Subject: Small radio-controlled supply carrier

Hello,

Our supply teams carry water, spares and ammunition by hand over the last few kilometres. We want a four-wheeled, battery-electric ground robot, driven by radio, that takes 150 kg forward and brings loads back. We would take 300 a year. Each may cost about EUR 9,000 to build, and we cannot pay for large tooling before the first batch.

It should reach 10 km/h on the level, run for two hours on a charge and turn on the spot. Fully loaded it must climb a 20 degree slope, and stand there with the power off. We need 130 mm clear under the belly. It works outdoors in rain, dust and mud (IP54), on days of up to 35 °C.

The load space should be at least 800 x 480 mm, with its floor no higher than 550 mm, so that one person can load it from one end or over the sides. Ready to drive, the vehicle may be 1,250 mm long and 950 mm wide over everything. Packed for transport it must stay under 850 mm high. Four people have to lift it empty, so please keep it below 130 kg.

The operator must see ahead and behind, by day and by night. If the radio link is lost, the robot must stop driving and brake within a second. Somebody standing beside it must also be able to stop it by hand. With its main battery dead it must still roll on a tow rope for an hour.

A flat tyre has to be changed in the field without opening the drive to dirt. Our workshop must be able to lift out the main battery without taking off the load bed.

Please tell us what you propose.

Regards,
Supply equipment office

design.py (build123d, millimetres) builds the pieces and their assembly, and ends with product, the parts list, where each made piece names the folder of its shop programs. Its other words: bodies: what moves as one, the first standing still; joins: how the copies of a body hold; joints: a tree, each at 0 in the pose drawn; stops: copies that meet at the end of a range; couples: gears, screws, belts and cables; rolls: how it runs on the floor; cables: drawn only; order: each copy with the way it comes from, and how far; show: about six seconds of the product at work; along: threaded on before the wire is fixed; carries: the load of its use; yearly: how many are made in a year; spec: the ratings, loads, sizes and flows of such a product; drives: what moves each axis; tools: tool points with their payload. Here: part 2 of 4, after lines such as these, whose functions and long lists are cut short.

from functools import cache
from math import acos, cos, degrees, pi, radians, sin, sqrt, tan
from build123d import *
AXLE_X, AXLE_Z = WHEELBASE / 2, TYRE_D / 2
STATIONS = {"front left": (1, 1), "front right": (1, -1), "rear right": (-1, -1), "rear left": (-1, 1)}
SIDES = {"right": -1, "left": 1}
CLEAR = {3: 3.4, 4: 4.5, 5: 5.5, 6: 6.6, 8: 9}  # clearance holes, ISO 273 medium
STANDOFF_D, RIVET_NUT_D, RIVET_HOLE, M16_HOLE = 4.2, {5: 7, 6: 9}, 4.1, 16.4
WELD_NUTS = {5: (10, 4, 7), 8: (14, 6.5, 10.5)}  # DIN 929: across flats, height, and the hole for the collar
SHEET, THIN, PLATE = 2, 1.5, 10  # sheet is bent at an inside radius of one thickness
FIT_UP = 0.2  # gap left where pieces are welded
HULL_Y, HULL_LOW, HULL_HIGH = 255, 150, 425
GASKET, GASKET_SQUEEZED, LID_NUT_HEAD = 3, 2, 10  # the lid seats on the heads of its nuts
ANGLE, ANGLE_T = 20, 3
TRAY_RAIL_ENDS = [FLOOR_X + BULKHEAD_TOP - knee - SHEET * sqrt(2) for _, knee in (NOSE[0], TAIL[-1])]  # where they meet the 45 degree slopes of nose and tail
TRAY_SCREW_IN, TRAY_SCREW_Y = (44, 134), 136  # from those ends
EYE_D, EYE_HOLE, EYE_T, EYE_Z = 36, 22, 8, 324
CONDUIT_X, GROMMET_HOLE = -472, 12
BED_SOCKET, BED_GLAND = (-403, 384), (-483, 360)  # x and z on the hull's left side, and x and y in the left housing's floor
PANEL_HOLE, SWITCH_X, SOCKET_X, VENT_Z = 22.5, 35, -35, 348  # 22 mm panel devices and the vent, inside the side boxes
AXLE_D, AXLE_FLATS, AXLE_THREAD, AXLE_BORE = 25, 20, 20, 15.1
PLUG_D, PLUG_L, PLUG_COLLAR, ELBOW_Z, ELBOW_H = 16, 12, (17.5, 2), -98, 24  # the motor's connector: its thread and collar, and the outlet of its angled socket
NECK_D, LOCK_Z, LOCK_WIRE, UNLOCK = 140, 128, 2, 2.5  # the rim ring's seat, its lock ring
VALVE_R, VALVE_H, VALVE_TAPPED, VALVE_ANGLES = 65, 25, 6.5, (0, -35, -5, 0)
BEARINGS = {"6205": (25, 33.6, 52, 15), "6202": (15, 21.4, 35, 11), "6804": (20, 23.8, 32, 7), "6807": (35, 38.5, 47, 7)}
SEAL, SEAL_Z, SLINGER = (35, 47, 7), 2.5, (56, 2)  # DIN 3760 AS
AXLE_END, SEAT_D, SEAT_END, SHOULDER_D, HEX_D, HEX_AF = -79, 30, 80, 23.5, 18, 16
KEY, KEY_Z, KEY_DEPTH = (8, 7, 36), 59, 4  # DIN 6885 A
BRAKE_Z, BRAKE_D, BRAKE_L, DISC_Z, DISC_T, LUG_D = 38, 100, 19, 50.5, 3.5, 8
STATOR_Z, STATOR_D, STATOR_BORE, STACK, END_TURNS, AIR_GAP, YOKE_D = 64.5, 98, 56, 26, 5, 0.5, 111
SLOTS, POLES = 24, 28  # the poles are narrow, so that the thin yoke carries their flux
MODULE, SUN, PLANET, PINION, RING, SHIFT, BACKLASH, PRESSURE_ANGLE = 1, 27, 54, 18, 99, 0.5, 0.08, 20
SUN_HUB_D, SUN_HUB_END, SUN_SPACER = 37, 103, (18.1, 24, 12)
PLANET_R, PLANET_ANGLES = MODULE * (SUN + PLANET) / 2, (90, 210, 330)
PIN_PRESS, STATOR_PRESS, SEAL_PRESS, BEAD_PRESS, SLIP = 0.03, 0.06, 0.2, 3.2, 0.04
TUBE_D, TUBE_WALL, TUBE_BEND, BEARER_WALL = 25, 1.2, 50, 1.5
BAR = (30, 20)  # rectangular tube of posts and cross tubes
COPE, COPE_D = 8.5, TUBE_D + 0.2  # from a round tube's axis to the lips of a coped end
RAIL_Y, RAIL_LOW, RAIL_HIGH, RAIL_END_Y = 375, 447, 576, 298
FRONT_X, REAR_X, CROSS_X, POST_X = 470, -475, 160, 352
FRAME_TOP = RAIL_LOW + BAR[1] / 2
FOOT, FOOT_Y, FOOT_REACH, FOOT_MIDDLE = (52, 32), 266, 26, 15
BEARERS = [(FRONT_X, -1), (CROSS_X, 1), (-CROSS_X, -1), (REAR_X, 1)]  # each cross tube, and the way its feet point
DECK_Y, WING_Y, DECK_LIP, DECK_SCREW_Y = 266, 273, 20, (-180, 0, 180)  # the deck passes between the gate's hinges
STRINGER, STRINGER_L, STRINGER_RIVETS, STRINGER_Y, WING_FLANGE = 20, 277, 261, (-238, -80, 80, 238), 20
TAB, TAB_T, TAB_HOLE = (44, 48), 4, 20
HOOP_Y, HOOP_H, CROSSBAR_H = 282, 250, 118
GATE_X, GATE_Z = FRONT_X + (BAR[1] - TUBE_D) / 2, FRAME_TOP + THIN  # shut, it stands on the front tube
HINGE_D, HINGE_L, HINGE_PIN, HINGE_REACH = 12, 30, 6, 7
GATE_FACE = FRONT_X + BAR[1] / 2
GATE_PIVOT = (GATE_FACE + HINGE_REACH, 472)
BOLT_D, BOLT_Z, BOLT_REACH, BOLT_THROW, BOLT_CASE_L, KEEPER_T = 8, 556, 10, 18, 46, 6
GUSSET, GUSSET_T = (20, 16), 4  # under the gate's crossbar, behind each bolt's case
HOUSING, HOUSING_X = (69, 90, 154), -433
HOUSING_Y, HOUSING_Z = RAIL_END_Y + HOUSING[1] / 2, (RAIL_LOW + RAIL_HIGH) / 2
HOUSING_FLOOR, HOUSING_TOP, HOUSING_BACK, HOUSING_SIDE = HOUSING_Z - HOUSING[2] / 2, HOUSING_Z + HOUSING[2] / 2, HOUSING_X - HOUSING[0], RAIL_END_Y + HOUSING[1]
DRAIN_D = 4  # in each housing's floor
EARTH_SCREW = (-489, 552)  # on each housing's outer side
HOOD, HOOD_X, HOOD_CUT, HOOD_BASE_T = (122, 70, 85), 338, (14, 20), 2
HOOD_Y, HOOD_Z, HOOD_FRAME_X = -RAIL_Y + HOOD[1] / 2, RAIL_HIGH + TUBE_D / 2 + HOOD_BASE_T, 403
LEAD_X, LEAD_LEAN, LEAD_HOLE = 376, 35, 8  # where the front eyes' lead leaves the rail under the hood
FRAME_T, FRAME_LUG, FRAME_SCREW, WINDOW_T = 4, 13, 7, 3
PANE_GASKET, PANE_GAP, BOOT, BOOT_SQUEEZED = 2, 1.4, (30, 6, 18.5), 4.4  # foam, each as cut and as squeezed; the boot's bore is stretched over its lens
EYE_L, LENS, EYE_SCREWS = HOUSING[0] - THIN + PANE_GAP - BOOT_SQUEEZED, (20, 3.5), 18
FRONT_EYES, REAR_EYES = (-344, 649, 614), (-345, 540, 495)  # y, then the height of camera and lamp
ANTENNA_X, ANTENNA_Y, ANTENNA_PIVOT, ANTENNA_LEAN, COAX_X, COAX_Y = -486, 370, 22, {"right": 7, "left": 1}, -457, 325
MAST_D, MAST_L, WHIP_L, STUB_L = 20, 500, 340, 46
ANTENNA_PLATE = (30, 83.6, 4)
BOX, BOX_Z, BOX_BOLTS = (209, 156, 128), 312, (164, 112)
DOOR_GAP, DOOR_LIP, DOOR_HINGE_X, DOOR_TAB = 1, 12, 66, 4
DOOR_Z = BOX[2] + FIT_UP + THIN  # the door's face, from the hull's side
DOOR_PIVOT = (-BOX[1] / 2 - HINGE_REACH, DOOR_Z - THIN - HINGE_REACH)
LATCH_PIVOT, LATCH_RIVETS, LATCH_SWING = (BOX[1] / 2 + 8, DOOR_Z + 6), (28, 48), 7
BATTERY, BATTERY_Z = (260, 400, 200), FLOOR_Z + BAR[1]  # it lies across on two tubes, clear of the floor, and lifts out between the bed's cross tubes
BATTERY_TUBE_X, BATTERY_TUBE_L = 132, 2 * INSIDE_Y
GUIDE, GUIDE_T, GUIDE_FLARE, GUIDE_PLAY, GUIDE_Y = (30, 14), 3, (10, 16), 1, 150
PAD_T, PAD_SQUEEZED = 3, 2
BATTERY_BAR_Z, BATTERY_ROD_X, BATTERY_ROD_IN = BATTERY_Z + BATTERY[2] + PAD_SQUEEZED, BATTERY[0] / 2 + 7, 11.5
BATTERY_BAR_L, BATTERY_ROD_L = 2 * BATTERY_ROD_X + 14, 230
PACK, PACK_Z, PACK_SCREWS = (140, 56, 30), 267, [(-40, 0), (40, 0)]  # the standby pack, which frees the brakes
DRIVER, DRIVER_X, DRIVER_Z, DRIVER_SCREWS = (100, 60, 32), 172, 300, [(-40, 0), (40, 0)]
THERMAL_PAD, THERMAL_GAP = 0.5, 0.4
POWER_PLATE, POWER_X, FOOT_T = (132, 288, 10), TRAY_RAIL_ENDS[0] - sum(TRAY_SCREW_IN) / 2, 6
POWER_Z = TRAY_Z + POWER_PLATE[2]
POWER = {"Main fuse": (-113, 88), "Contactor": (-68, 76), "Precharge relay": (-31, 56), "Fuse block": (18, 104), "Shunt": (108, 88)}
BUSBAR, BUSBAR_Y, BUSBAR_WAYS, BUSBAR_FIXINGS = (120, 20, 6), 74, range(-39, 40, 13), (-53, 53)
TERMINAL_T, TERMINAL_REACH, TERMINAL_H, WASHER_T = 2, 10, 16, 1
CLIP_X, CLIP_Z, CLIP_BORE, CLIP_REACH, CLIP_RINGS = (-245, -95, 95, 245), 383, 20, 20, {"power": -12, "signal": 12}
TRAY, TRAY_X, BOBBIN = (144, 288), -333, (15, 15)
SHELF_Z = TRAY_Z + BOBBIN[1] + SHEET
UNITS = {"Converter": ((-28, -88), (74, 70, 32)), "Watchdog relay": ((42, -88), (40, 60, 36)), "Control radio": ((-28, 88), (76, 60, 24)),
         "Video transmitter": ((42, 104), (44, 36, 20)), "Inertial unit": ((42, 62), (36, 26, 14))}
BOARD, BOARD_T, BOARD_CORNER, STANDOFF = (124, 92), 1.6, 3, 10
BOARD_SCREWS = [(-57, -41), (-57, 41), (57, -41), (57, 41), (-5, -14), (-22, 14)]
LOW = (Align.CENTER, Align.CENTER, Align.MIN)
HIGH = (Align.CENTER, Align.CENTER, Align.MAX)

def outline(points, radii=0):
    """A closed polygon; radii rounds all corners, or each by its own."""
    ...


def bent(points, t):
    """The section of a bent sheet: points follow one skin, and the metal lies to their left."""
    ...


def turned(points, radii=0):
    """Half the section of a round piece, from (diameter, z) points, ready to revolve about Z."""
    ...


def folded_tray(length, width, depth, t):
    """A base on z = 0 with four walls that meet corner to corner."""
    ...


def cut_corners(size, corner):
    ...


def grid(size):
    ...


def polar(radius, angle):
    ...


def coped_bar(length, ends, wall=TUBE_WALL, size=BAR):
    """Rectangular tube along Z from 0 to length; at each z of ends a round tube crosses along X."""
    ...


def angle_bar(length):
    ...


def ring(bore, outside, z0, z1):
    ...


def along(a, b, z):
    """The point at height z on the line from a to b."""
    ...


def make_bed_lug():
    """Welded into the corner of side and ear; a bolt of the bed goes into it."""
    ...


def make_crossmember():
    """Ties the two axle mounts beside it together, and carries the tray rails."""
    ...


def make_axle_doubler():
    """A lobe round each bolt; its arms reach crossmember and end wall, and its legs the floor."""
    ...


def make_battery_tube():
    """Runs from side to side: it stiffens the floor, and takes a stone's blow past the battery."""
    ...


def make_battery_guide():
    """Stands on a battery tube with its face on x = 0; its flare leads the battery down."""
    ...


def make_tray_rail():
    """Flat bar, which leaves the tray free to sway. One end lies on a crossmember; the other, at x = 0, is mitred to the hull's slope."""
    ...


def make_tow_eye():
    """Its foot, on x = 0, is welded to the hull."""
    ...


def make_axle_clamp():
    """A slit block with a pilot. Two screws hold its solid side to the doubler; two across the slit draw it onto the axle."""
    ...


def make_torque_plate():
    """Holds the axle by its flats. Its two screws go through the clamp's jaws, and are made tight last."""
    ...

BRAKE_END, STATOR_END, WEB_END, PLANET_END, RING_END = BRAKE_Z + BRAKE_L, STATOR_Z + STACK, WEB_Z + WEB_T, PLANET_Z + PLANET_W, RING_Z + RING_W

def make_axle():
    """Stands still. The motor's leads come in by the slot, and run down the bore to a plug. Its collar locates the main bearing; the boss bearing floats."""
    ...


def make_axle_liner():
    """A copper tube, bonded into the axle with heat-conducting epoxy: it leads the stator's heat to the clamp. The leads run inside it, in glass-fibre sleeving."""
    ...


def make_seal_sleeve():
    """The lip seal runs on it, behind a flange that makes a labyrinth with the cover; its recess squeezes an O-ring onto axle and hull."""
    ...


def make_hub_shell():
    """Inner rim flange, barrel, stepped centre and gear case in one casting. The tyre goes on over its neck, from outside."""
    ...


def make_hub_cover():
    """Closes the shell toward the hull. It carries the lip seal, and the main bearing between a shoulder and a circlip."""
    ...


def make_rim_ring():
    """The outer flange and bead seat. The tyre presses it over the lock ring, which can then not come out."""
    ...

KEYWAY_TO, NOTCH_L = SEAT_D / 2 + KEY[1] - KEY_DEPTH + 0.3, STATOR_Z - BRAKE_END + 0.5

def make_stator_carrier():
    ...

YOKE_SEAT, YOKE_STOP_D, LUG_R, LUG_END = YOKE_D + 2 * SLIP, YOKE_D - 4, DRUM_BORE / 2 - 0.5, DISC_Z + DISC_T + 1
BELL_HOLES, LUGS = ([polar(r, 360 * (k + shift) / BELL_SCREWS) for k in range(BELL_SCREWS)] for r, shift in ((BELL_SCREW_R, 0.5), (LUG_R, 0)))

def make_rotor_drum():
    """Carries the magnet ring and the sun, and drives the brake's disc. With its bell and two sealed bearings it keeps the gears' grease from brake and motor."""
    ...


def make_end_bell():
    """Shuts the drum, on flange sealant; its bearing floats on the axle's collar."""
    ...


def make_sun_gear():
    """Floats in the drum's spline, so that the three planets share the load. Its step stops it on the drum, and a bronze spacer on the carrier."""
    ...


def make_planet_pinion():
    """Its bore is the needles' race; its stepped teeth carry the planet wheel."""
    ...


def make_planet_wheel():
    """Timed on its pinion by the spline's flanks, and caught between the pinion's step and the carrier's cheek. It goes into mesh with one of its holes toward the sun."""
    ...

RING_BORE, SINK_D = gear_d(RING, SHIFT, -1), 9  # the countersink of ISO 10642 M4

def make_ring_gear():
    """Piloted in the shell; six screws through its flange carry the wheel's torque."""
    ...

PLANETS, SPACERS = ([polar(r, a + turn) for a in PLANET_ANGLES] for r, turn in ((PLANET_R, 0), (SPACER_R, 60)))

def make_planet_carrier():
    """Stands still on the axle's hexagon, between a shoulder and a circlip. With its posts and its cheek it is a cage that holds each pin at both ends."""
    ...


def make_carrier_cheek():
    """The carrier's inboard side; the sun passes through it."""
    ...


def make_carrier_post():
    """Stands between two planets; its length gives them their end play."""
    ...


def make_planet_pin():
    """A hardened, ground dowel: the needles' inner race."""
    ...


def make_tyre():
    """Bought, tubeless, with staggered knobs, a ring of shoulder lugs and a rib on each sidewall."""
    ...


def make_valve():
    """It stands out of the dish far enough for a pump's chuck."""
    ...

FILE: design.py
def make_stator():
    """A coil on each tooth. Only the mouths of the slots are drawn"""
    with BuildPart() as stator:
        add(ring(STATOR_BORE, STATOR_D, STATOR_Z, STATOR_END))
        with Locations((0, 0, STATOR_Z)), PolarLocations(STATOR_D / 2, SLOTS, 180 / SLOTS):
            Box(8, 2.5, STACK, align=LOW, mode=Mode.SUBTRACT)
        with Locations((0, 0, STATOR_Z + STACK / 2)), PolarLocations(39, SLOTS):
            Box(12, 7, STACK + 2 * END_TURNS)
    return stator.part


def make_hall_board():
    """Three Hall sensors and the winding's thermistor."""
    with BuildPart() as board:
        with BuildSketch(Plane.XY.offset(STATOR_Z - END_TURNS - 1.6)):
            Circle(47)
            Circle(34, mode=Mode.SUBTRACT)
            Polygon((0, 0), polar(80, 50), polar(80, 130), align=None, mode=Mode.INTERSECT)
        extrude(amount=1.6)
    return board.part


def make_magnet_ring():
    """A plain steel yoke with a magnet for each pole."""
    with BuildPart() as rotor:
        add(ring(STATOR_D + 2 * AIR_GAP, YOKE_D - 6, STATOR_Z, STATOR_END))
        with Locations((0, 0, STATOR_Z)), PolarLocations(STATOR_D / 2, POLES):
            Box(10, 3, STACK, align=LOW, mode=Mode.SUBTRACT)
        add(ring(YOKE_D - 6, YOKE_D, STATOR_Z, STATOR_END))
    return rotor.part


def make_brake_magnet():
    """Coil, springs, armature and counter plate, keyed on the axle."""
    gap = [(BRAKE_D, DISC_Z - 0.2), (75, DISC_Z - 0.2), (75, DISC_Z + DISC_T + 0.2), (BRAKE_D, DISC_Z + DISC_T + 0.2)]
    with BuildPart() as brake:
        revolve(turned([(SEAT_D + SLIP, BRAKE_Z), (BRAKE_D, BRAKE_Z), *gap, (BRAKE_D, BRAKE_END), (SEAT_D + SLIP, BRAKE_END)]), Axis.Z)
        with Locations((0, 0, BRAKE_Z)):
            Box(KEY[0], KEYWAY_TO, BRAKE_L, align=(Align.CENTER, Align.MAX, Align.MIN), mode=Mode.SUBTRACT)
        with Locations((3.5, 28, BRAKE_END)):
            Box(5, 5, 3.5, align=LOW)  # terminal
    return brake.part


def make_brake_disc():
    with BuildPart() as disc:
        with BuildSketch(Plane.XY.offset(DISC_Z)):
            Circle(LUG_R)
            with Locations(LUGS):
                Circle(LUG_D / 2 - 0.05)
            Circle(38, mode=Mode.SUBTRACT)
        extrude(amount=DISC_T)
    return disc.part


def make_motor_plug():
    """Potted into the axle's bore, which it seals; it passes through the locknut."""
    with BuildPart() as plug:
        with Locations((0, 0, AXLE_END)):
            Cylinder(PLUG_D / 2, PLUG_L, align=HIGH)
            Cylinder(PLUG_COLLAR[0] / 2, PLUG_COLLAR[1], align=HIGH)
            Cylinder((AXLE_BORE - 0.2) / 2, PLUG_L, align=LOW)
    return plug.part


def make_motor_socket():
    """Angled upward; its coupling nut goes onto the plug."""
    with BuildPart() as socket_:
        revolve(turned([(0, ELBOW_Z - 8), (21, ELBOW_Z - 8), (21, AXLE_END - PLUG_COLLAR[1]), (PLUG_D, AXLE_END - PLUG_COLLAR[1]), (PLUG_D, AXLE_END - PLUG_L), (0, AXLE_END - PLUG_L)]), Axis.Z)
        with Locations((0, 0, ELBOW_Z)):
            Cylinder(13 / 2, ELBOW_H, rotation=(-90, 0, 0), align=LOW)
    return socket_.part


def make_key():
    with BuildPart() as key:
        with BuildSketch(Plane.XZ.offset(SEAT_D / 2 - KEY_DEPTH)):
            SlotOverall(KEY[2], KEY[0], rotation=90)
        extrude(amount=KEY[1])
    return key.part


def make_lip_seal():
    bore, outside, wide = SEAL
    with BuildPart() as seal:
        revolve(turned([(bore - 0.4, 0), (outside + SEAL_PRESS, 0), (outside + SEAL_PRESS, wide), (outside - 3, wide), (outside - 3, 2.5), (bore + 4, 2.5), (bore + 4, wide - 1), (bore - 0.6, wide - 1), (bore + 1.5, 2)]), Axis.Z)
    return seal.part


# ================================================================ bed
RAIL_LINE = [(HOUSING_X, -RAIL_Y), (FRONT_X, -RAIL_Y), (FRONT_X, -RAIL_END_Y)]
HOOP_LINE = [(-HOOP_Y, 0), (-HOOP_Y, HOOP_H), (HOOP_Y, HOOP_H), (HOOP_Y, 0)]
POST_L = RAIL_HIGH - RAIL_LOW - 2 * COPE
CROSS_L, FRONT_L, REAR_L, CROSSBAR_L = 2 * (RAIL_Y - COPE), 2 * (RAIL_END_Y - THIN), 2 * RAIL_END_Y, 2 * (HOOP_Y - COPE)
UPRIGHT_L = HOOP_H - CROSSBAR_H - BAR[0] / 2 - COPE
HOOD_POST_L = HOOD_Z - HOOD_BASE_T - FRAME_TOP - THIN


LEAD_WAY = Vector(0, sin(radians(LEAD_LEAN)), cos(radians(LEAD_LEAN)))
LEAD_MOUTH = Vector(LEAD_X, -RAIL_Y, 0) + LEAD_WAY * TUBE_D / 2


def make_rail():
    """The lower rails and the upper left one."""
    with BuildPart() as rail:
        with BuildSketch(Plane(RAIL_LINE[0], x_dir=(0, -1, 0), z_dir=(1, 0, 0))):
            Circle(TUBE_D / 2)
            Circle(TUBE_D / 2 - TUBE_WALL, mode=Mode.SUBTRACT)
        extrude(amount=FRONT_X - HOUSING_X - TUBE_BEND)
        revolve(rail.faces().sort_by(Axis.X)[-1], Axis((FRONT_X - TUBE_BEND, TUBE_BEND - RAIL_Y, 0), (0, 0, 1)), 90)
        extrude(rail.faces().sort_by(Axis.Y)[-1], RAIL_Y - RAIL_END_Y - TUBE_BEND)
    return rail.part


def make_conduit_rail():
    """The upper right rail, which also takes the front eyes' lead from the right housing to the hood."""
    with BuildPart() as rail:
        add(make_rail())
        with Locations(Plane(LEAD_MOUTH, z_dir=LEAD_WAY)):
            Hole(LEAD_HOLE / 2, 4 * TUBE_WALL)
    return rail.part


def make_hoop():
    with BuildPart() as hoop:
        with BuildLine() as path:
            FilletPolyline(HOOP_LINE, radius=TUBE_BEND)
        with BuildSketch(Plane(HOOP_LINE[0], z_dir=(0, 1, 0))):
            Circle(TUBE_D / 2)
            Circle(TUBE_D / 2 - TUBE_WALL, mode=Mode.SUBTRACT)
        sweep(path=path.wire())
    return hoop.part


def make_post():
    with BuildPart() as post:
        add(coped_bar(POST_L, (-COPE, POST_L + COPE)))
    return post.part


def make_hood_post():
    with BuildPart() as post:
        add(coped_bar(HOOD_POST_L, ()))
    return post.part


def make_crossbar():
    with BuildPart() as bar:
        add(coped_bar(CROSSBAR_L, (-COPE, CROSSBAR_L + COPE)))
    return bar.part


def make_upright():
    with BuildPart() as bar:
        add(coped_bar(UPRIGHT_L, (UPRIGHT_L + COPE,)))
    return bar.part


def bearer(length, ends=()):
    """A tube under the deck, with the holes of its rivet nuts."""
    with BuildPart() as tube:
        add(coped_bar(length, ends, BEARER_WALL))
        with Locations([Location((0, BAR[1] / 2, length / 2 + y), (-90, 0, 0)) for y in DECK_SCREW_Y]):
            Hole(RIVET_NUT_D[6] / 2, 2 * BEARER_WALL)
    return tube.part


def make_cross_tube():
    return bearer(CROSS_L, (-COPE, CROSS_L + COPE))


def make_front_tube():
    return bearer(FRONT_L)


def make_rear_tube():
    """Also the conduit from the left housing to the right."""
    return bearer(REAR_L)


def make_end_plate():
    """Closes the front tube and the round rail against each other; the hole vents the rail in welding."""
    with BuildPart() as plate:
        with BuildSketch():
            RectangleRounded(BAR[0], TUBE_D, 3)
            Circle(3 / 2, mode=Mode.SUBTRACT)
        extrude(amount=THIN)
    return plate.part


def make_bed_foot():
    """Stands over the hull's side; its bolt hole is the origin."""
    with BuildPart() as foot:
        with BuildSketch():
            with Locations((FOOT_MIDDLE - FOOT_REACH, 0)):
                RectangleRounded(*FOOT, 4)
            Circle(10 / 2, mode=Mode.SUBTRACT)
        extrude(amount=PLATE)
    return foot.part


CORNER_POST_Y = RAIL_END_Y + BAR[0] / 2


def wing_plate():
    """The strip of floor between deck and rail, on the right. Between the bed's tubes its inner edge is folded down, and welded to them."""
    inset = sqrt((TUBE_D / 2) ** 2 - (BAR[1] / 2) ** 2) + FIT_UP
    edge, front, inner = -RAIL_Y + inset, FRONT_X - inset, -WING_Y - 2 * THIN
    bays = [(b + BAR[0] / 2, a - BAR[0] / 2) for (a, _), (b, _) in zip(BEARERS, BEARERS[1:])]
    gate, back, step = GATE_X - TUBE_D / 2 - 2, bays[-1][0], (HOUSING_X + FIT_UP, -RAIL_END_Y + FIT_UP)
    with BuildPart() as wing:
        with BuildSketch():
            add(outline([(step[0], edge), (front, edge), (front, inner), (back, inner), (back, step[1]), step], [0, TUBE_BEND - inset, 0, 0, 0, 0]))
            with Locations((gate, -RAIL_END_Y)):
                Rectangle(2 * TUBE_D, 2 * BAR[0] + 2, align=(Align.MIN, Align.CENTER), mode=Mode.SUBTRACT)
            with Locations([(x, -RAIL_Y) for x in (-POST_X, 0, POST_X)]):
                Rectangle(BAR[0] + 2, BAR[1] + 2, mode=Mode.SUBTRACT)
        extrude(amount=THIN)
        for start, end in bays:
            extrude(Plane.YZ.offset(start) * bent([(inner - 1, 0), (-WING_Y - THIN, 0), (-WING_Y - THIN, THIN - WING_FLANGE)], THIN), min(end, gate) - start, dir=(1, 0, 0))
        with Locations((gate, -WING_Y, THIN - WING_FLANGE)):
            Box(bays[0][1] - gate, THIN, WING_FLANGE - 3 * THIN, align=(Align.MIN, Align.MAX, Align.MIN))  # passes under the gate's leg to the front tube
    return wing.part


def make_right_wing_plate():
    return wing_plate()


def make_left_wing_plate():
    with BuildPart() as wing:
        add(mirror(wing_plate(), Plane.XZ, mode=Mode.PRIVATE))
    return wing.part


DECK_SCREWS = [(x, y) for x, _ in BEARERS for y in DECK_SCREW_Y]
STRINGERS = [((a + b) / 2, y) for (a, _), (b, _) in zip(BEARERS, BEARERS[1:]) for y in STRINGER_Y]
DECK_RIVETS = [(x + s * STRINGER_RIVETS / 2, y) for x, y in STRINGERS for s in (-1, 1)]


def make_deck():
    """With its stringers it lifts, and slides out forward under the gate; its lip covers the front tube."""
    front = FRONT_X + BAR[0] / 2 + 0.5
    with BuildPart() as deck:
        extrude(Plane.XZ * bent([(REAR_X - BAR[0] / 2, 0), (front, 0), (front, -DECK_LIP)], SHEET), DECK_Y, both=True)
        with Locations(DECK_SCREWS):
            Hole(8 / 2)
        with Locations(DECK_RIVETS):
            Hole(RIVET_HOLE / 2)
    return deck.part


def make_stringer():
    """Stiffens the deck from one cross tube to the next."""
    with BuildPart() as tube:
        add(coped_bar(STRINGER_L, (), BEARER_WALL, (STRINGER, STRINGER)))
        with Locations([Location((0, STRINGER / 2, (STRINGER_L + s * STRINGER_RIVETS) / 2), (-90, 0, 0)) for s in (-1, 1)]):
            Hole(RIVET_HOLE / 2, 2 * BEARER_WALL)
    return tube.part


def make_lashing_tab():
    """Welded to the rail along its foot and to a post along one side."""
    with BuildPart() as tab:
        with BuildSketch():
            add(outline([(-TAB[0] / 2, 0), (TAB[0] / 2, 0), (TAB[0] / 2, TAB[1]), (-TAB[0] / 2, TAB[1])], [0, 0, 4, 4]))
            with Locations((0, TAB[1] - TAB[0] / 2)):
                Circle(TAB_HOLE / 2, mode=Mode.SUBTRACT)
        extrude(amount=TAB_T / 2, both=True)
    return tab.part


def make_rail_cap():
    """Closes the upper rails and the gate's legs; its hole vents and drains them."""
    with BuildPart() as cap:
        Cylinder(TUBE_D / 2 - 0.5, THIN, align=LOW)
        Hole(3 / 2)
    return cap.part


def make_bolt_keeper():
    """Welded to the corner post; the gate's bolt shoots through it."""
    with BuildPart() as keeper:
        with BuildSketch():
            add(outline([(0, -12), (BOLT_REACH + 11, -12), (BOLT_REACH + 11, 12), (0, 12)], [0, 9, 9, 0]))
            with Locations((BOLT_REACH, 0)):
                Circle((BOLT_D + 0.8) / 2, mode=Mode.SUBTRACT)
        extrude(amount=KEEPER_T / 2, both=True)
    return keeper.part


def make_bolt_gusset():
    """Ties the inner end of a bolt's case, on which the open gate lands, to the crossbar; its edge at x = 0 meets the case."""
    with BuildPart() as gusset:
        with BuildSketch():
            Rectangle(*GUSSET, align=(Align.MAX, Align.CENTER))
        extrude(amount=GUSSET_T)
        fillet(gusset.edges().filter_by(Axis.Z).group_by(Axis.X)[0], 3)
    return gusset.part


def eye_screws(eyes):
    """The screws of a camera and its lamp, as (y, z)."""
    return [(eyes[0] + s * EYE_SCREWS / 2, z) for z in eyes[1:] for s in (-1, 1)]


def housing(side):
    """Built in place: a box that opens to the rear."""
    with BuildPart() as box:
        with Locations(Plane((HOUSING_X, side * HOUSING_Y, HOUSING_Z), x_dir=(0, 1, 0), z_dir=(-1, 0, 0))):
            add(folded_tray(*HOUSING[1:], HOUSING[0], THIN))
        with Locations((ANTENNA_X, side * ANTENNA_Y, HOUSING_TOP)):
            Hole(12.5 / 2, 2 * THIN)
        with Locations((COAX_X, side * COAX_Y, HOUSING_TOP)):
            Hole(GROMMET_HOLE / 2, 2 * THIN)
        with Locations(Location((CONDUIT_X, side * RAIL_END_Y, RAIL_LOW), (90, 0, 0))):
            Hole(GROMMET_HOLE / 2, 2 * THIN)
        with Locations((CONDUIT_X, side * HOUSING_Y, HOUSING_FLOOR)):
            Hole(DRAIN_D / 2, 2 * THIN)
        with Locations(Location((EARTH_SCREW[0], side * HOUSING_SIDE, EARTH_SCREW[1]), (-90 * side, 0, 0))):
            Hole(CLEAR[5] / 2, 2 * THIN)
        if side < 0:
            with Locations(Location((HOUSING_X, -RAIL_Y, RAIL_HIGH), (0, 90, 0))):
                Hole(GROMMET_HOLE / 2, 2 * THIN)
            with Locations([Location((HOUSING_X, y, z), (0, 90, 0)) for y, z in eye_screws(REAR_EYES)]):
                Hole(CLEAR[4] / 2, 2 * THIN)
        else:
            with Locations((*BED_GLAND, HOUSING_FLOOR)):
                Hole(M16_HOLE / 2, 2 * THIN)
    return box.part


def make_right_housing():
    return housing(-1)


def make_left_housing():
    return housing(1)


ANTENNA_PLATE_X = HOUSING_BACK + FRAME_T + FIT_UP + ANTENNA_PLATE[0] / 2


def make_antenna_plate():
    """Welded under a housing's roof, it takes the mast's moment to the walls; turned over, it serves the other side."""
    with BuildPart() as plate:
        with BuildSketch():
            RectangleRounded(*ANTENNA_PLATE[:2], 2)
            with Locations((ANTENNA_X - ANTENNA_PLATE_X, HOUSING_Y - ANTENNA_Y)):
                Circle(13 / 2, mode=Mode.SUBTRACT)
        extrude(amount=ANTENNA_PLATE[2] / 2, both=True)
    return plate.part


HOOD_FRONT, HOOD_TOP, HOOD_INNER = HOOD_X + HOOD[0], HOOD_Z + HOOD[2], HOOD_Y + HOOD[1] / 2 - THIN
VISOR = [(HOOD_FRONT, HOOD_TOP), (HOOD_FRONT, HOOD_TOP - 3 * THIN), (HOOD_FRONT - HOOD_CUT[0], HOOD_TOP - HOOD_CUT[1]), (HOOD_FRONT - HOOD_CUT[0], HOOD_Z)]


def make_hood():
    """Built in place: roof, back and outer cheek, which is cut back under the visor."""
    with BuildPart() as hood:
        with Locations(Plane((HOOD_X + HOOD[0] / 2 + 5, HOOD_Y + 5, HOOD_TOP), x_dir=(1, 0, 0), z_dir=(0, 0, -1))):
            add(folded_tray(HOOD[0] + 10, HOOD[1] + 10, HOOD[2], THIN))
        extrude(Plane.XZ.offset(-HOOD_INNER) * outline([(HOOD_X - 1, HOOD_Z), (HOOD_X - 1, HOOD_TOP), *VISOR]), HOOD[1], dir=(0, -1, 0), mode=Mode.INTERSECT)
        with Locations([Location((HOOD_X, y, z), (0, 90, 0)) for y, z in eye_screws(FRONT_EYES)]):
            Hole(CLEAR[4] / 2, 2 * THIN)
    return hood.part


def make_hood_cheek():
    """The inner cheek, drawn flat, with Y for the height"""
    with BuildPart() as cheek:
        extrude(outline([(HOOD_X, HOOD_Z), (HOOD_X, HOOD_TOP), *VISOR], [0, 2 * THIN, 0, 0, 0, 0]), THIN, dir=(0, 0, 1))
    return cheek.part


def make_hood_base():
    with BuildPart() as base:
        with BuildSketch():
            with Locations((HOOD_X - 2, -RAIL_Y - 2)):
                RectangleRounded(HOOD[0] - HOOD_CUT[0] + 6, HOOD[1] + 8, 2, align=(Align.MIN, Align.MIN))
            with Locations((LEAD_X, -RAIL_Y + (TUBE_D + HOOD_BASE_T) / 2 * tan(radians(LEAD_LEAN)))):
                Circle(LEAD_HOLE / 2 + 1, mode=Mode.SUBTRACT)  # over the rail's hole; both are rounded, and filled with sealant round the lead
        extrude(amount=HOOD_BASE_T)
    return base.part


HOUSING_FRAME = (HOUSING[1] - 2 * THIN - 0.1, HOUSING[2] - 2 * THIN - 0.1)
HOOD_FRAME = (HOOD[1] - 2 * THIN - FIT_UP, HOOD[2] - THIN - FIT_UP)


def frame_screws(size):
    """One in each corner, and on a housing one more amid each long side."""
    x, y = (side / 2 - FRAME_SCREW for side in size)
    return [(s * x, row) for s in (-1, 1) for row in ((-y, 0, y) if size == HOUSING_FRAME else (-y, y))]


def frame_opening(size):
    """It leaves a lug round each screw."""
    with BuildSketch() as sketch:
        Rectangle(size[0] - 12, size[1] - 12)
        with Locations(frame_screws(size)):
            Rectangle(2 * (FRAME_LUG - FRAME_SCREW), 2 * (FRAME_LUG - FRAME_SCREW), mode=Mode.SUBTRACT)
        fillet(sketch.vertices(), 2)
    return sketch.sketch


def window_frame(size):
    with BuildPart() as frame:
        with BuildSketch():
            add(cut_corners(size, 1.5))
            add(frame_opening(size), mode=Mode.SUBTRACT)
        extrude(amount=FRAME_T)
        with Locations(frame_screws(size)):
            Hole(4 / 2)  # M4
    return frame.part


def make_housing_frame():
    return window_frame(HOUSING_FRAME)


def make_hood_frame():
    return window_frame(HOOD_FRAME)


def pane(size, frame, t=WINDOW_T):
    with BuildPart() as part:
        with BuildSketch():
            RectangleRounded(*size, 3)
            with Locations(frame_screws(frame)):
                Circle(5 / 2, mode=Mode.SUBTRACT)
        extrude(amount=t)
    return part.part


FRONT_WINDOW = (HOOD_FRAME[0] - 2, HOOD_FRAME[1] - 2)


def make_front_window():
    return pane(FRONT_WINDOW, HOOD_FRAME)


def make_rear_window():
    """Closes the right housing over the rear camera and lamp"""
    return pane(HOUSING[1:], HOUSING_FRAME)


def make_button_cover():
    """Closes the left housing. The stop button's whole head stands proud of it, for a flat hand"""
    with BuildPart() as cover:
        add(pane(HOUSING[1:], HOUSING_FRAME))
        Hole(PANEL_HOLE / 2)
    return cover.part


def pane_gasket(size, frame):
    """Closed-cell EPDM, self-adhesive"""
    with BuildPart() as gasket:
        add(pane(size, frame, PANE_GASKET))
        extrude(frame_opening(frame), PANE_GASKET, mode=Mode.SUBTRACT)
    return gasket.part


def make_hood_gasket():
    return pane_gasket(FRONT_WINDOW, HOOD_FRAME)


def make_housing_gasket():
    return pane_gasket(HOUSING[1:], HOUSING_FRAME)


def make_lens_boot():
    """Black foam round the lens of each camera and lamp, squeezed onto the pane: no light passes from one to the other"""
    with BuildPart() as boot:
        Cylinder(BOOT[0] / 2, BOOT[1], align=LOW)
        Hole(BOOT[2] / 2)
    return boot.part


def make_side_box():
    """Its back, on z = 0, lies on the hull; the window clears the switch and the socket there."""
    with BuildPart() as box:
        add(folded_tray(*BOX, THIN))
        with BuildSketch():
            RectangleRounded(132, 104, 10)
            with Locations(grid(BOX_BOLTS)):
                Circle(WELD_NUTS[8][2] / 2)
        extrude(amount=THIN, mode=Mode.SUBTRACT)
    return box.part


def make_box_door():
    """Its face is on z = 0; lips overlap the box above and at the sides, and two tabs carry the hinges."""
    over = DOOR_GAP + THIN
    with BuildPart() as door:
        with Locations((0, -5)):
            add(folded_tray(BOX[0] + 2 * over, BOX[1] + 2 * over + 10, DOOR_LIP, THIN))
        split(bisect_by=Plane.XZ.offset(BOX[1] / 2), keep=Keep.BOTTOM)
        with Locations((-DOOR_HINGE_X, -BOX[1] / 2), (DOOR_HINGE_X, -BOX[1] / 2)):
            Box(2 * HINGE_L, HINGE_REACH + DOOR_TAB, THIN, align=(Align.CENTER, Align.MAX, Align.MIN))
        with Locations([(0, y) for y in LATCH_RIVETS]):
            Hole(RIVET_HOLE / 2)
    return door.part


# ================================================================ electrics that the maker makes
BATTERY_BAR_HOLES = [(BATTERY_ROD_IN, ANGLE_T, s * BATTERY_ROD_X) for s in (-1, 1)]


def make_battery_bar():
    """Two nuts on threaded rods draw it down onto its pad."""
    with BuildPart() as bar:
        add(angle_bar(BATTERY_BAR_L))
        with Locations([Location(p, (-90, 0, 0)) for p in BATTERY_BAR_HOLES]):
            Hole(CLEAR[6] / 2, ANGLE_T)
    return bar.part


def make_battery_pad():
    with BuildPart() as pad:
        with BuildSketch():
            RectangleRounded(BATTERY[0] - 20, ANGLE - 4, 3)
        extrude(amount=PAD_T)
    return pad.part


def power_screws(name):
    y, apart = POWER[name]
    return [(-apart / 2, y), (apart / 2, y)]


POWER_SCREWS = [p for name in POWER for p in power_screws(name)] + [(x, BUSBAR_Y) for x in BUSBAR_FIXINGS]
POWER_FIXINGS = [(TRAY_RAIL_ENDS[0] - x - POWER_X, s * TRAY_SCREW_Y) for x in TRAY_SCREW_IN for s in (-1, 1)]


def make_power_plate():
    with BuildPart() as plate:
        with BuildSketch():
            RectangleRounded(*POWER_PLATE[:2], 6)
        extrude(amount=POWER_PLATE[2])
        with Locations(POWER_SCREWS):
            Hole(5 / 2)  # M5
        with Locations(POWER_FIXINGS):
            Hole(CLEAR[5] / 2)
    return plate.part


def make_busbar():
    """The common minus; each tapped hole takes a cable lug."""
    with BuildPart() as bar:
        with BuildSketch():
            RectangleRounded(*BUSBAR[:2], 3)
        extrude(amount=BUSBAR[2])
        with Locations([(x, 0) for x in BUSBAR_FIXINGS]):
            Hole(CLEAR[5] / 2)
        with Locations([(x, 0) for x in BUSBAR_WAYS]):
            Hole(5 / 2)  # M5
    return bar.part


def unit_screws(name):
    """In the unit's own coordinates."""
    length = UNITS[name][1][0]
    return [(-length / 2 + 7, 0), (length / 2 - 7, 0)]


UNIT_SCREWS = [(UNITS[name][0][0] + x, UNITS[name][0][1] + y) for name in UNITS for x, y in unit_screws(name)]
TRAY_FIXINGS = [(x - TRAY_RAIL_ENDS[1] - TRAY_X, s * TRAY_SCREW_Y) for x in TRAY_SCREW_IN for s in (-1, 1)]


def make_electronics_tray():
    with BuildPart() as tray:
        with BuildSketch():
            RectangleRounded(*TRAY, 6)
            for places, d in ((TRAY_FIXINGS, CLEAR[5]), (UNIT_SCREWS, CLEAR[4]), (BOARD_SCREWS, STANDOFF_D)):
                with Locations(places):
                    Circle(d / 2, mode=Mode.SUBTRACT)
        extrude(amount=SHEET)
    return tray.part


def make_controller_board():
    with BuildPart() as board:
        with BuildSketch():
            RectangleRounded(*BOARD, BOARD_CORNER)
            with Locations(BOARD_SCREWS):
                Circle(3.2 / 2, mode=Mode.SUBTRACT)
        extrude(amount=BOARD_T)
    return board.part


# ================================================================ bought electrics
BATTERY_POSTS = {"plus": (100, -110), "minus": (100, 110)}
POST_H = 14


def make_battery():
    with BuildPart() as pack:
        Box(*BATTERY, align=LOW)
        fillet(pack.edges().filter_by(Axis.Z), 12)
        with Locations((0, 0, BATTERY[2])):
            with Locations((-70, -120), (-70, 120)):
                Box(30, 90, 22, align=HIGH, mode=Mode.SUBTRACT)  # grips
            with Locations(list(BATTERY_POSTS.values())):
                Cylinder(11, POST_H, align=LOW)
    return pack.part


# Terminals along the top of a motor controller.
DRIVER_PORTS = {"plus": -42, "minus": -32, "U": -14, "V": -6, "W": 2, "hall": 16, "can in": 30, "can out": 40}


def make_motor_controller():
    """Its base, on z = 0, faces the hull."""
    with BuildPart() as case:
        Box(*DRIVER, align=LOW)
        with Locations((0, 0, DRIVER[2])), GridLocations(0, 8, 1, 6):
            Box(DRIVER[0], 4, 6, align=HIGH, mode=Mode.SUBTRACT)
        with Locations([(x, DRIVER[1] / 2, DRIVER[2] / 2) for x in DRIVER_PORTS.values()]):
            Box(7, 10, 9)
        with Locations(DRIVER_SCREWS):
            Cylinder(5 / 2, 12, align=LOW, mode=Mode.SUBTRACT)
    return case.part


def make_thermal_pad():
    """Squeezed by a fifth, it also seals the holes of the two screws."""
    with BuildPart() as pad:
        Box(*DRIVER[:2], THERMAL_PAD, align=LOW)
        with Locations(DRIVER_SCREWS):
            Hole(CLEAR[5] / 2)
    return pad.part

# The fuse block has three inputs, from the contactor, the isolator and the main fuse; every other stud is a fused way.
FUSE_STUDS = {"contactor": (33, -24), "precharge out": (11, -24), "motor 1": (33, 22), "motor 2": (11, 22), "motor 3": (-33, 22), "motor 4": (-11, 22),
              "isolator": (-33, -24), "precharge in": (-11, -24), "converter": (-33, -1), "main fuse": (33, -1), "charge": (11, -1)}
# Each part of the power plate: width, the length and height of its body, and its studs.
POWER_BODIES = {"Main fuse": (28, 70, 22, [(-25, 0), (25, 0)]), "Contactor": (46, 56, 54, [(-14, 0), (14, 0), (0, 14)]), "Precharge relay": (18, 44, 26, [(-15, 0), (15, 0), (0, 0)]),
                "Fuse block": (68, 88, 24, list(FUSE_STUDS.values())), "Shunt": (26, 70, 18, [(-25, 0), (25, 0), (0, 0)])}
STUD_H = 8


def power_part(name):
    wide, long, high, studs = POWER_BODIES[name]
    apart = POWER[name][1]
    with BuildPart() as part:
        with BuildSketch():
            RectangleRounded(apart + 14, wide, 4)
            with Locations((-apart / 2, 0), (apart / 2, 0)):
                Circle(CLEAR[5] / 2, mode=Mode.SUBTRACT)
        extrude(amount=FOOT_T)
        with BuildSketch():
            RectangleRounded(long, wide, wide / 2 - 1 if name == "Contactor" else 3)
        extrude(amount=high)
        with Locations([(*p, high) for p in studs]):
            Cylinder(5, STUD_H, align=LOW)
    return part.part


def make_cable_lug():
    """A ring with an upright crimp barrel."""
    with BuildPart() as lug:
        with BuildSketch():
            Circle(11 / 2)
            Rectangle(8, TERMINAL_REACH, align=(Align.CENTER, Align.MIN))
            Circle(5.3 / 2, mode=Mode.SUBTRACT)
        extrude(amount=TERMINAL_T)
        with Locations((0, TERMINAL_REACH, 0)):
            Cylinder(4.5, TERMINAL_H, align=LOW)
    return lug.part


def make_cable_clip():
    """Two open rings along Z, for power and for signals; its foot is on x = 0."""
    rings = [(CLIP_REACH, y) for y in CLIP_RINGS.values()]
    with BuildPart() as clip:
        with BuildSketch():
            Rectangle(2, 44, align=(Align.MIN, Align.CENTER))
            with Locations(rings):
                Rectangle(CLIP_REACH, 3, align=(Align.MAX, Align.CENTER))
                Circle(CLIP_BORE / 2 + 1.5)
                Circle(CLIP_BORE / 2, mode=Mode.SUBTRACT)
                Rectangle(CLIP_BORE, 2, align=(Align.MIN, Align.CENTER), mode=Mode.SUBTRACT)
        extrude(amount=6, both=True)
    return clip.part


def tray_unit(name):
    length, width, high = UNITS[name][1]
    with BuildPart() as unit:
        Box(length, width, high, align=LOW)
        fillet(unit.edges().filter_by(Axis.Z), 3)
        with Locations((0, 0, high)):
            Box(length - 10, 8, 4, align=LOW)  # sockets
        with Locations(unit_screws(name)):
            Cylinder(4 / 2, 8, align=LOW, mode=Mode.SUBTRACT)
    return unit.part


def eye(size):
    """A sealed camera or lamp, looking along Z."""
    with BuildPart() as unit:
        Box(*size, align=LOW)
        with Locations((0, 0, size[2])):
            Cylinder(LENS[0] / 2, LENS[1], align=LOW)
        with Locations((-EYE_SCREWS / 2, 0), (EYE_SCREWS / 2, 0)):
            Cylinder(4 / 2, 8, align=LOW, mode=Mode.SUBTRACT)
    return unit.part


def make_isolator():
    """Its body lies behind the panel, on z = 0; the key stands out of the neck."""
    with BuildPart() as switch:
        Box(48, 48, 44, align=HIGH)
        Cylinder(22 / 2, 14, align=LOW)
        Box(6, 20, 34, align=LOW)
        with Locations([Location((x, 24, -28), (-90, 0, 0)) for x in (-13, 13)]):
            Cylinder(5, STUD_H, align=LOW)
    return switch.part


TOW_TERMINALS = {"board": -10, "pack": 0, "socket": 10}


def make_tow_switch():
    """Like the isolator, with a smaller body; its terminals are not drawn."""
    with BuildPart() as switch:
        Box(30, 30, 40, align=HIGH)
        Cylinder(22 / 2, 14, align=LOW)
        Box(2.5, 18, 38, align=LOW)
    return switch.part


def make_standby_pack():
    """Its base, on z = 0, lies on the hull."""
    with BuildPart() as pack:
        Box(*PACK, align=LOW)
        fillet(pack.edges().filter_by(Axis.Z), 4)
        with Locations(PACK_SCREWS):
            Cylinder(5 / 2, 12, align=LOW, mode=Mode.SUBTRACT)
    return pack.part


def make_panel_socket():
    with BuildPart() as socket:
        revolve(turned([(0, -28), (19, -28), (19, -14), (22, -14), (22, 0), (30, 0), (30, 3), (26, 3), (26, 18), (0, 18)]), Axis.Z)
    return socket.part


BUTTON_BODY = (20, 44)


def make_stop_button():
    with BuildPart() as button:
        revolve(turned([(0, -BUTTON_BODY[1]), (BUTTON_BODY[0], -BUTTON_BODY[1]), (BUTTON_BODY[0], -14), (22, -14), (22, 0), (30, 0), (30, 8), (20, 8), (20, 16), (40, 16), (40, 26), (0, 29)], [0] * 10 + [5]), Axis.Z)
    return button.part


def make_antenna_mount():
    """The fork of a fold-over mount, with its M12 stud. The friction washers that hold the mast are not drawn"""
    with BuildPart() as mount:
        Cylinder(14, 5, align=LOW)
        Cylinder(12 / 2, 12, align=HIGH)
        with BuildSketch(Plane.XZ):
            with Locations((0, (ANTENNA_PIVOT + 11) / 2)):
                Rectangle(18, ANTENNA_PIVOT - 11 + 12)
            with Locations((0, ANTENNA_PIVOT)):
                Circle(10)
        extrude(amount=10, both=True)
        with Locations((0, 0, 9)):
            Box(30, 8.2, 30, align=LOW, mode=Mode.SUBTRACT)
        with Locations((0, 0, ANTENNA_PIVOT)):
            Cylinder(6 / 2, 26, rotation=(90, 0, 0))
    return mount.part


SWIVEL_L = 42


def make_antenna_swivel():
    """About its pivot. The lead plugs in on the inboard side, clear of the housing whichever way it folds."""
    with BuildPart() as swivel:
        Cylinder(9, 8, rotation=(90, 0, 0))
        Box(14, 8, 16, align=LOW)
        revolve(turned([(0, 15), (20, 15), (20, 24), (17, 25), (17, 28), (20, 29), (20, SWIVEL_L), (12, SWIVEL_L), (12, SWIVEL_L - 13), (0, SWIVEL_L - 13)]), Axis.Z)
        with Locations((0, 7, SWIVEL_L - 5)):
            Cylinder(3, 6, rotation=(-90, 0, 0), align=LOW)
        Cylinder(6.1 / 2, 10, rotation=(90, 0, 0), mode=Mode.SUBTRACT)
    return swivel.part


def antenna(top):
    """A glass-fibre mast on an M12 stud, from z = 0."""
    with BuildPart() as part:
        revolve(turned([(0, -12), (12, -12), (12, 0), (MAST_D, 0), *top]), Axis.Z)
    return part.part


def make_control_antenna():
    end = MAST_L - SWIVEL_L
    return antenna([(MAST_D, end - 70), (22, end - 68), (22, end - 30), (15, end - 28), (15, end + 6), (11, end + 8), (6, end + WHIP_L - 8), (9, end + WHIP_L - 6), (9, end + WHIP_L), (0, end + WHIP_L)])


def make_video_antenna():
    end = MAST_L - SWIVEL_L
    return antenna([(MAST_D, end - 36), (22, end - 34), (22, end), (13, end + 2), (13, end + 28), (5, end + STUB_L), (0, end + STUB_L)])


# ================================================================ bought fittings and standard parts
def hinge_half(pinned):
    """Half a weld-on hinge along Z, with its weld face at x = -HINGE_REACH."""
    with BuildPart() as half:
        with BuildSketch():
            Circle(HINGE_D / 2)
            Rectangle(HINGE_REACH, 5, align=(Align.MAX, Align.CENTER))
        extrude(amount=HINGE_L)
        if pinned:
            Cylinder(HINGE_PIN / 2, 20, align=HIGH)
        else:
            Cylinder(HINGE_PIN / 2 + 0.05, 21, align=LOW, mode=Mode.SUBTRACT)
    return half.part


def make_bolt_case():
    """Along Z, from the tip's end; its weld face is at x = -BOLT_REACH. The spring that holds the bolt shot is not drawn"""
    with BuildPart() as case:
        with BuildSketch():
            Circle(7)
            Rectangle(BOLT_REACH, 10, align=(Align.MAX, Align.CENTER))
            Circle(BOLT_D / 2 + 0.1, mode=Mode.SUBTRACT)
        extrude(amount=-BOLT_CASE_L)
        with Locations((0, 0, -5.5)):
            Box(10, 5.2, 5 + BOLT_THROW, align=(Align.MIN, Align.CENTER, Align.MAX), mode=Mode.SUBTRACT)
    return case.part


def make_bolt_pin():
    with BuildPart() as pin:
        revolve(turned([(0, -26), (BOLT_D, -26), (BOLT_D, 15), (BOLT_D - 3, 17), (0, 17)]), Axis.Z)
        with BuildLine(Plane.XY.offset(-8)) as handle:
            FilletPolyline((0, 0), (13, 0), (13, 32), radius=4)
        with BuildSketch(Plane((0, 0, -8), z_dir=(1, 0, 0))):
            Circle(5 / 2)
        sweep(path=handle.wire())
    return pin.part


def make_latch_base():
    """Riveted to the door; drawn about the lever's pivot."""
    face = DOOR_Z - LATCH_PIVOT[1]
    with BuildPart() as base:
        with Locations((0, 4, face)):
            Box(22, 68, 2, align=(Align.CENTER, Align.MAX, Align.MIN))
            with Locations((-9, 0), (9, 0)):
                Box(4, 34, 11, align=(Align.CENTER, Align.MAX, Align.MIN))
        with Locations((0, 5, face)):
            Box(14, 14, 2, align=(Align.CENTER, Align.MAX, Align.MIN), mode=Mode.SUBTRACT)
        Cylinder(3 / 2, 24, rotation=(0, 90, 0))
        with Locations([(0, y - LATCH_PIVOT[0]) for y in LATCH_RIVETS]):
            Hole(RIVET_HOLE / 2)
    return base.part


def make_latch_lever():
    """Pressing its tail lifts the hook off the keeper; in shutting, the nose rides over. The spring that holds it shut is not drawn"""
    with BuildPart() as lever:
        with BuildSketch(Plane.YZ):
            Polygon((3, 3), (-20, 5), (-70, 10), (-70, 7.5), (-20, 2), (-3, -3), (-1, -5), (-1, -28), (-6.5, -28), (-6.5, -29), (-0.5, -36), (1.5, -36), (3, -3), align=None)
            Circle(3.1 / 2, mode=Mode.SUBTRACT)
        extrude(amount=6.8, both=True)
    return lever.part


def make_latch_keeper():
    """Welded on with the door shut, like the keepers of the gate's bolts."""
    with BuildPart() as keeper:
        Box(20, 4, 8, align=(Align.CENTER, Align.MIN, Align.MIN))
    return keeper.part


def make_grommet():
    with BuildPart() as grommet:
        revolve(turned([(8, -1.5), (15, -1.5), (15, 0), (GROMMET_HOLE, 0), (GROMMET_HOLE, SHEET), (15, SHEET), (15, SHEET + 1.5), (8, SHEET + 1.5)]), Axis.Z)
    return grommet.part


BED_THREAD, BED_ELBOW_Z, BED_ELBOW_L, GLAND_THREAD_L = (5, 16), 32, 45, 8  # with the hull's side on z = 0


def make_bed_socket():
    """The hull's harness ends in it; its flange seals on the hull's side."""
    with BuildPart() as socket_:
        revolve(turned([(0, -28), (19, -28), (19, -14), (22, -14), (22, 0), (30, 0), (30, 3), (22, 3), (22, BED_THREAD[1]), (0, BED_THREAD[1])]), Axis.Z)
    return socket_.part


def make_bed_plug():
    """The bed's harness ends in it, outside the hull, where a hand reaches it from behind. It is angled aft, away from the tyre."""
    with BuildPart() as plug:
        revolve(turned([(0, BED_THREAD[1]), (22, BED_THREAD[1]), (22, BED_THREAD[0]), (28, BED_THREAD[0]), (28, 21), (24, 21), (24, BED_ELBOW_Z + 12), (0, BED_ELBOW_Z + 12)]), Axis.Z)
        with Locations((0, 0, BED_ELBOW_Z)):
            Cylinder(18 / 2, BED_ELBOW_L, rotation=(0, 90, 0), align=LOW)
    return plug.part


def make_cable_gland():
    with BuildPart() as gland:
        revolve(turned([(0, -GLAND_THREAD_L), (16, -GLAND_THREAD_L), (16, 0), (15.2, 0), (15.2, 5.5), (21.2, 5.5), (21.2, 19), (15.2, 25), (0, 25)]), Axis.Z)
        add(nut(15.2, 19, 3.5))
        Hole(9.5 / 2)
    return gland.part


def make_vent():
    with BuildPart() as vent:
        revolve(turned([(8, -8), (16, -8), (16, 0), (21, 0), (21, 8), (0, 9), (0, 5), (8, 5)]), Axis.Z)
    return vent.part


def make_rubber_mount():
    with BuildPart() as mount:
        Cylinder(BOBBIN[0] / 2, BOBBIN[1], align=LOW)
        Cylinder(5 / 2, 10, align=HIGH)
        with Locations((0, 0, BOBBIN[1])):
            Hole(5 / 2, 7)
    return mount.part


def cap_screw(d, length):
    with BuildPart() as screw:
        Cylinder(d / 2, length, align=HIGH)
        Cylinder({5: 8.5, 8: 13}[d] / 2, d, align=LOW)
        with BuildSketch(Plane.XY.offset(d)):
            RegularPolygon({5: 4, 8: 6}[d] / 2, 6, major_radius=False)
        extrude(amount=-d / 2, mode=Mode.SUBTRACT)
    return screw.part


def button_screw(d, length):
    head, high = {3: (5.7, 1.65), 4: (7.6, 2.2), 5: (9.5, 2.75), 6: (10.5, 3.3)}[d]
    with BuildPart() as screw:
        revolve(turned([(0, -length), (d, -length), (d, 0), (head, 0), (head * 0.9, high * 0.4), (head * 0.4, high), (0, high)]), Axis.Z)
    return screw.part


def nut(d, flats, high):
    with BuildPart() as part:
        with BuildSketch():
            RegularPolygon(flats / 2, 6, major_radius=False)
            Circle(d / 2, mode=Mode.SUBTRACT)
        extrude(amount=high)
    return part.part


def sunk_screw(length):
    """M4, with the face of its head on z = 0."""
    with BuildPart() as screw:
        revolve(turned([(0, -length), (4, -length), (4, (4 - SINK_D) / 2), (SINK_D, 0), (0, 0)]), Axis.Z)
    return screw.part


def weld_nut(d):
    """Its collar centres it in the sheet's hole."""
    flats, high, hole = WELD_NUTS[d]
    with BuildPart() as part:
        add(nut(d, flats, high))
        add(ring(d, hole - 0.1, -0.8, 0))
    return part.part


RIVET_NUT_L = 14


def make_lid_nut():
    """A closed-end rivet nut, with the sheet's face on z = 0; its bulge is not drawn"""
    head = [(5, GASKET_SQUEEZED), (LID_NUT_HEAD, GASKET_SQUEEZED), (LID_NUT_HEAD, 0)]
    with BuildPart() as part:
        revolve(turned([(0, -RIVET_NUT_L), (5, -RIVET_NUT_L), *head, (RIVET_NUT_D[5], 0), (RIVET_NUT_D[5], -RIVET_NUT_L - 2), (0, -RIVET_NUT_L - 2)]), Axis.Z)
    return part.part


def circlip(groove, thick, width):
    """An open ring on z = 0; a negative width lies inside the groove's diameter. Its eyes are not drawn"""
    with BuildPart() as clip:
        add(ring(*sorted((groove, groove + 2 * width)), 0, thick))
        Box(groove, groove / 6, thick, align=(Align.MIN, Align.CENTER, Align.MIN), mode=Mode.SUBTRACT)
    return clip.part


def make_lock_ring():
    with BuildPart() as wire:
        Torus(NECK_D / 2, LOCK_WIRE / 2)
        Box(NECK_D, 6, 2 * LOCK_WIRE, align=(Align.MAX, Align.CENTER, Align.CENTER), mode=Mode.SUBTRACT)
    return wire.part


def rivet(d, grip):
    with BuildPart() as part:
        revolve(turned([(0, 2.4), (7, 0), (d, 0), (d, -grip), (7, -grip), (0, -grip - 2.4)]), Axis.Z)
    return part.part


def o_ring(bore, cord):
    with BuildPart() as part:
        Torus((bore + cord) / 2, cord / 2)
    return part.part


@cache
def bearing(size):
    """Its inner and its outer ring; balls and seals are not drawn"""
    bore, inner, outside, wide = BEARINGS[size]
    return ring(bore, inner, 0, wide), ring(inner + 0.6, outside, 0, wide)


# ================================================================ places
FLIP = Rot(180, 0, 0)


def facing(origin, z_dir, x_dir):
    return Plane(origin, x_dir=x_dir, z_dir=z_dir).location


def on_side(x, side, z):
    """On the hull's side, with Z outward and Y up."""
    return facing((x, side * HULL_Y, z), (0, side, 0), (-side, 0, 0))


def on_slope(a, b, y):
    """On the nose or the tail, with X outward."""
    x, z = along(a, b, EYE_Z)
    return facing((x, y, z), (0, 1, 0), (b[1] - a[1], 0, a[0] - b[0]))


def lying(x, z, length):
    """A rectangular tube across the bed, wide side up."""
    return facing((x, length / 2, z), (0, -1, 0), (1, 0, 0))


AXLES = [on_side(sx * AXLE_X, sy, AXLE_Z) for sx, sy in STATIONS.values()]
WHEELS = [axle * Rot(0, 0, angle) for axle, angle in zip(AXLES, VALVE_ANGLES)]
# The gears stand in mesh with each wheel as it is turned.
RINGS = [wheel * Rot(0, 0, PLANET_ANGLES[0]) for wheel in WHEELS]
PINS = [axle * Pos(*p) for axle in AXLES for p in PLANETS]
PLANET_PLACES = [pin * Rot(0, 0, PLANET_ANGLES[0] + VALVE_ANGLES[k // 3] * RING / PINION) for k, pin in enumerate(PINS)]
ROTORS = [axle * Rot(0, 0, PLANET_ANGLES[0] + 180 / SUN - angle * RING / PINION * PLANET / SUN) for axle, angle in zip(AXLES, VALVE_ANGLES)]
DRIVERS = [on_side(sx * DRIVER_X, sy, DRIVER_Z) * Pos(0, 0, -SHEET) * Rot(0, 180, 0) for sx, sy in STATIONS.values()]
BOXES = [on_side(0, s, BOX_Z) for s in SIDES.values()]
DOOR_HINGES = [(box, s) for box in BOXES for s in (-1, 1)]
HOOPS = [(GATE_X, GATE_Z), (REAR_X, FRAME_TOP)]
HOUSING_MOUTHS = [facing((HOUSING_BACK, s * HOUSING_Y, HOUSING_Z), (-1, 0, 0), (0, -1, 0)) for s in SIDES.values()]
HOOD_MOUTH = facing((HOOD_FRAME_X + FRAME_T, HOOD_Y, HOOD_Z + HOOD_FRAME[1] / 2), (1, 0, 0), (0, 1, 0))
EYES = [[facing((HOOD_X + THIN, FRONT_EYES[0], z), (1, 0, 0), (0, 1, 0)) for z in FRONT_EYES[1:]],
        [facing((HOUSING_X - THIN, REAR_EYES[0], z), (-1, 0, 0), (0, -1, 0)) for z in REAR_EYES[1:]]]
MOUNTS = [Pos(ANTENNA_X, s * ANTENNA_Y, HOUSING_TOP) for s in SIDES.values()]
SWIVELS = [mount * Pos(0, 0, ANTENNA_PIVOT) * Rot(0, -ANTENNA_LEAN[name], 0) * Rot(0, 0, 90 + 90 * SIDES[name]) for mount, name in zip(MOUNTS, SIDES)]
BOLT_END_Y = HOOP_Y + TUBE_D / 2
BOLTS = [facing((GATE_FACE + BOLT_REACH, s * BOLT_END_Y, BOLT_Z), (0, s, 0), (1, 0, 0)) for s in SIDES.values()]
GUSSET_Y, GUSSET_Z = BOLT_END_Y - BOLT_CASE_L + GUSSET[1] / 2, GATE_Z + CROSSBAR_H - BAR[0] / 2 - GUSSET_T
ISOLATOR, TOW_SWITCH = (on_side(SWITCH_X, s, BOX_Z) * Pos(0, 0, -SHEET) for s in SIDES.values())
CHARGE_SOCKET, TOW_SOCKET = (on_side(SOCKET_X, s, BOX_Z) for s in SIDES.values())
BUTTON = HOUSING_MOUTHS[1] * Pos(0, 0, PANE_GAP + WINDOW_T)
BED_CONNECTOR, GLAND = on_side(BED_SOCKET[0], 1, BED_SOCKET[1]), Pos(*BED_GLAND, HOUSING_FLOOR) * FLIP
VENT, STANDBY = on_side(0, 1, VENT_Z), on_side(0, 1, PACK_Z) * Pos(0, 0, -SHEET) * Rot(0, 180, 0)
EARTHS = [facing((EARTH_SCREW[0], s * HOUSING_SIDE, EARTH_SCREW[1]), (0, s, 0), (1, 0, 0)) for s in SIDES.values()]
# On each battery tube two guides stand at the battery's side, and one at each end.
GUIDES = [Rot(0, 0, a) * at for a in (0, 180) for s in (-1, 1) for at in (Pos(BATTERY[0] / 2 + GUIDE_PLAY, s * GUIDE_Y, BATTERY_Z),
                                                                        Location((BATTERY_TUBE_X - 8, s * (BATTERY[1] / 2 + GUIDE_PLAY), BATTERY_Z), (0, 0, 90 * s)))]
TRAY_BAYS = [(Rot(0, 0, a), end) for a, end in zip((0, 180), TRAY_RAIL_ENDS)]
ON_POWER_PLATE, ON_TRAY = Pos(POWER_X, 0, POWER_Z), Pos(TRAY_X, 0, SHELF_Z)


def door_hinge(box, side, moving):
    """The fixed half hangs under the box, toward the corner; the moving half is behind the door's tab."""
    return box * facing((side * (DOOR_HINGE_X + (-0.25 if moving else 0.25)), *DOOR_PIVOT), (-side if moving else side, 0, 0), (0, 0, -1) if moving else (0, -1, 0))


def gate_hinge(side, moving):
    return facing((GATE_PIVOT[0], side * (RAIL_END_Y - (0.5 if moving else 0)), GATE_PIVOT[1]), (0, -side if moving else side, 0), (1, 0, 0))


if __name__ == "__main__":
    doubler, crossmember, battery_tube, battery_guide, tow_eye = make_axle_doubler(), make_crossmember(), make_battery_tube(), make_battery_guide(), make_tow_eye()
    tray_rail, housing_gasket, lens_boot = make_tray_rail(), make_housing_gasket(), make_lens_boot()
    bed_lug, stringer, end_plate, antenna_plate = make_bed_lug(), make_stringer(), make_end_plate(), make_antenna_plate()
    cable_lug, cable_clip, lug_washer, panel_socket = make_cable_lug(), make_cable_clip(), ring(5.3, 10, 0, WASHER_T), make_panel_socket()
    motor_plug, motor_socket, liner = make_motor_plug(), make_motor_socket(), make_axle_liner()
    clamp, torque_plate, axle, sleeve, key = make_axle_clamp(), make_torque_plate(), make_axle(), make_seal_sleeve(), make_key()
    shell, cover, rim_ring, lock_ring, tyre, valve, lip_seal = make_hub_shell(), make_hub_cover(), make_rim_ring(), make_lock_ring(), make_tyre(), make_valve(), make_lip_seal()
    brake, disc, stator_carrier, stator, hall_board = make_brake_magnet(), make_brake_disc(), make_stator_carrier(), make_stator(), make_hall_board()
    magnet_ring, drum, bell = make_magnet_ring(), make_rotor_drum(), make_end_bell()
    sun, planet_wheel, pinion, ring_gear, carrier, pin = make_sun_gear(), make_planet_wheel(), make_planet_pinion(), make_ring_gear(), make_planet_carrier(), make_planet_pin()
    cheek, carrier_post, sun_spacer = make_carrier_cheek(), make_carrier_post(), ring(*SUN_SPACER[:2], -SUN_SPACER[2], 0)
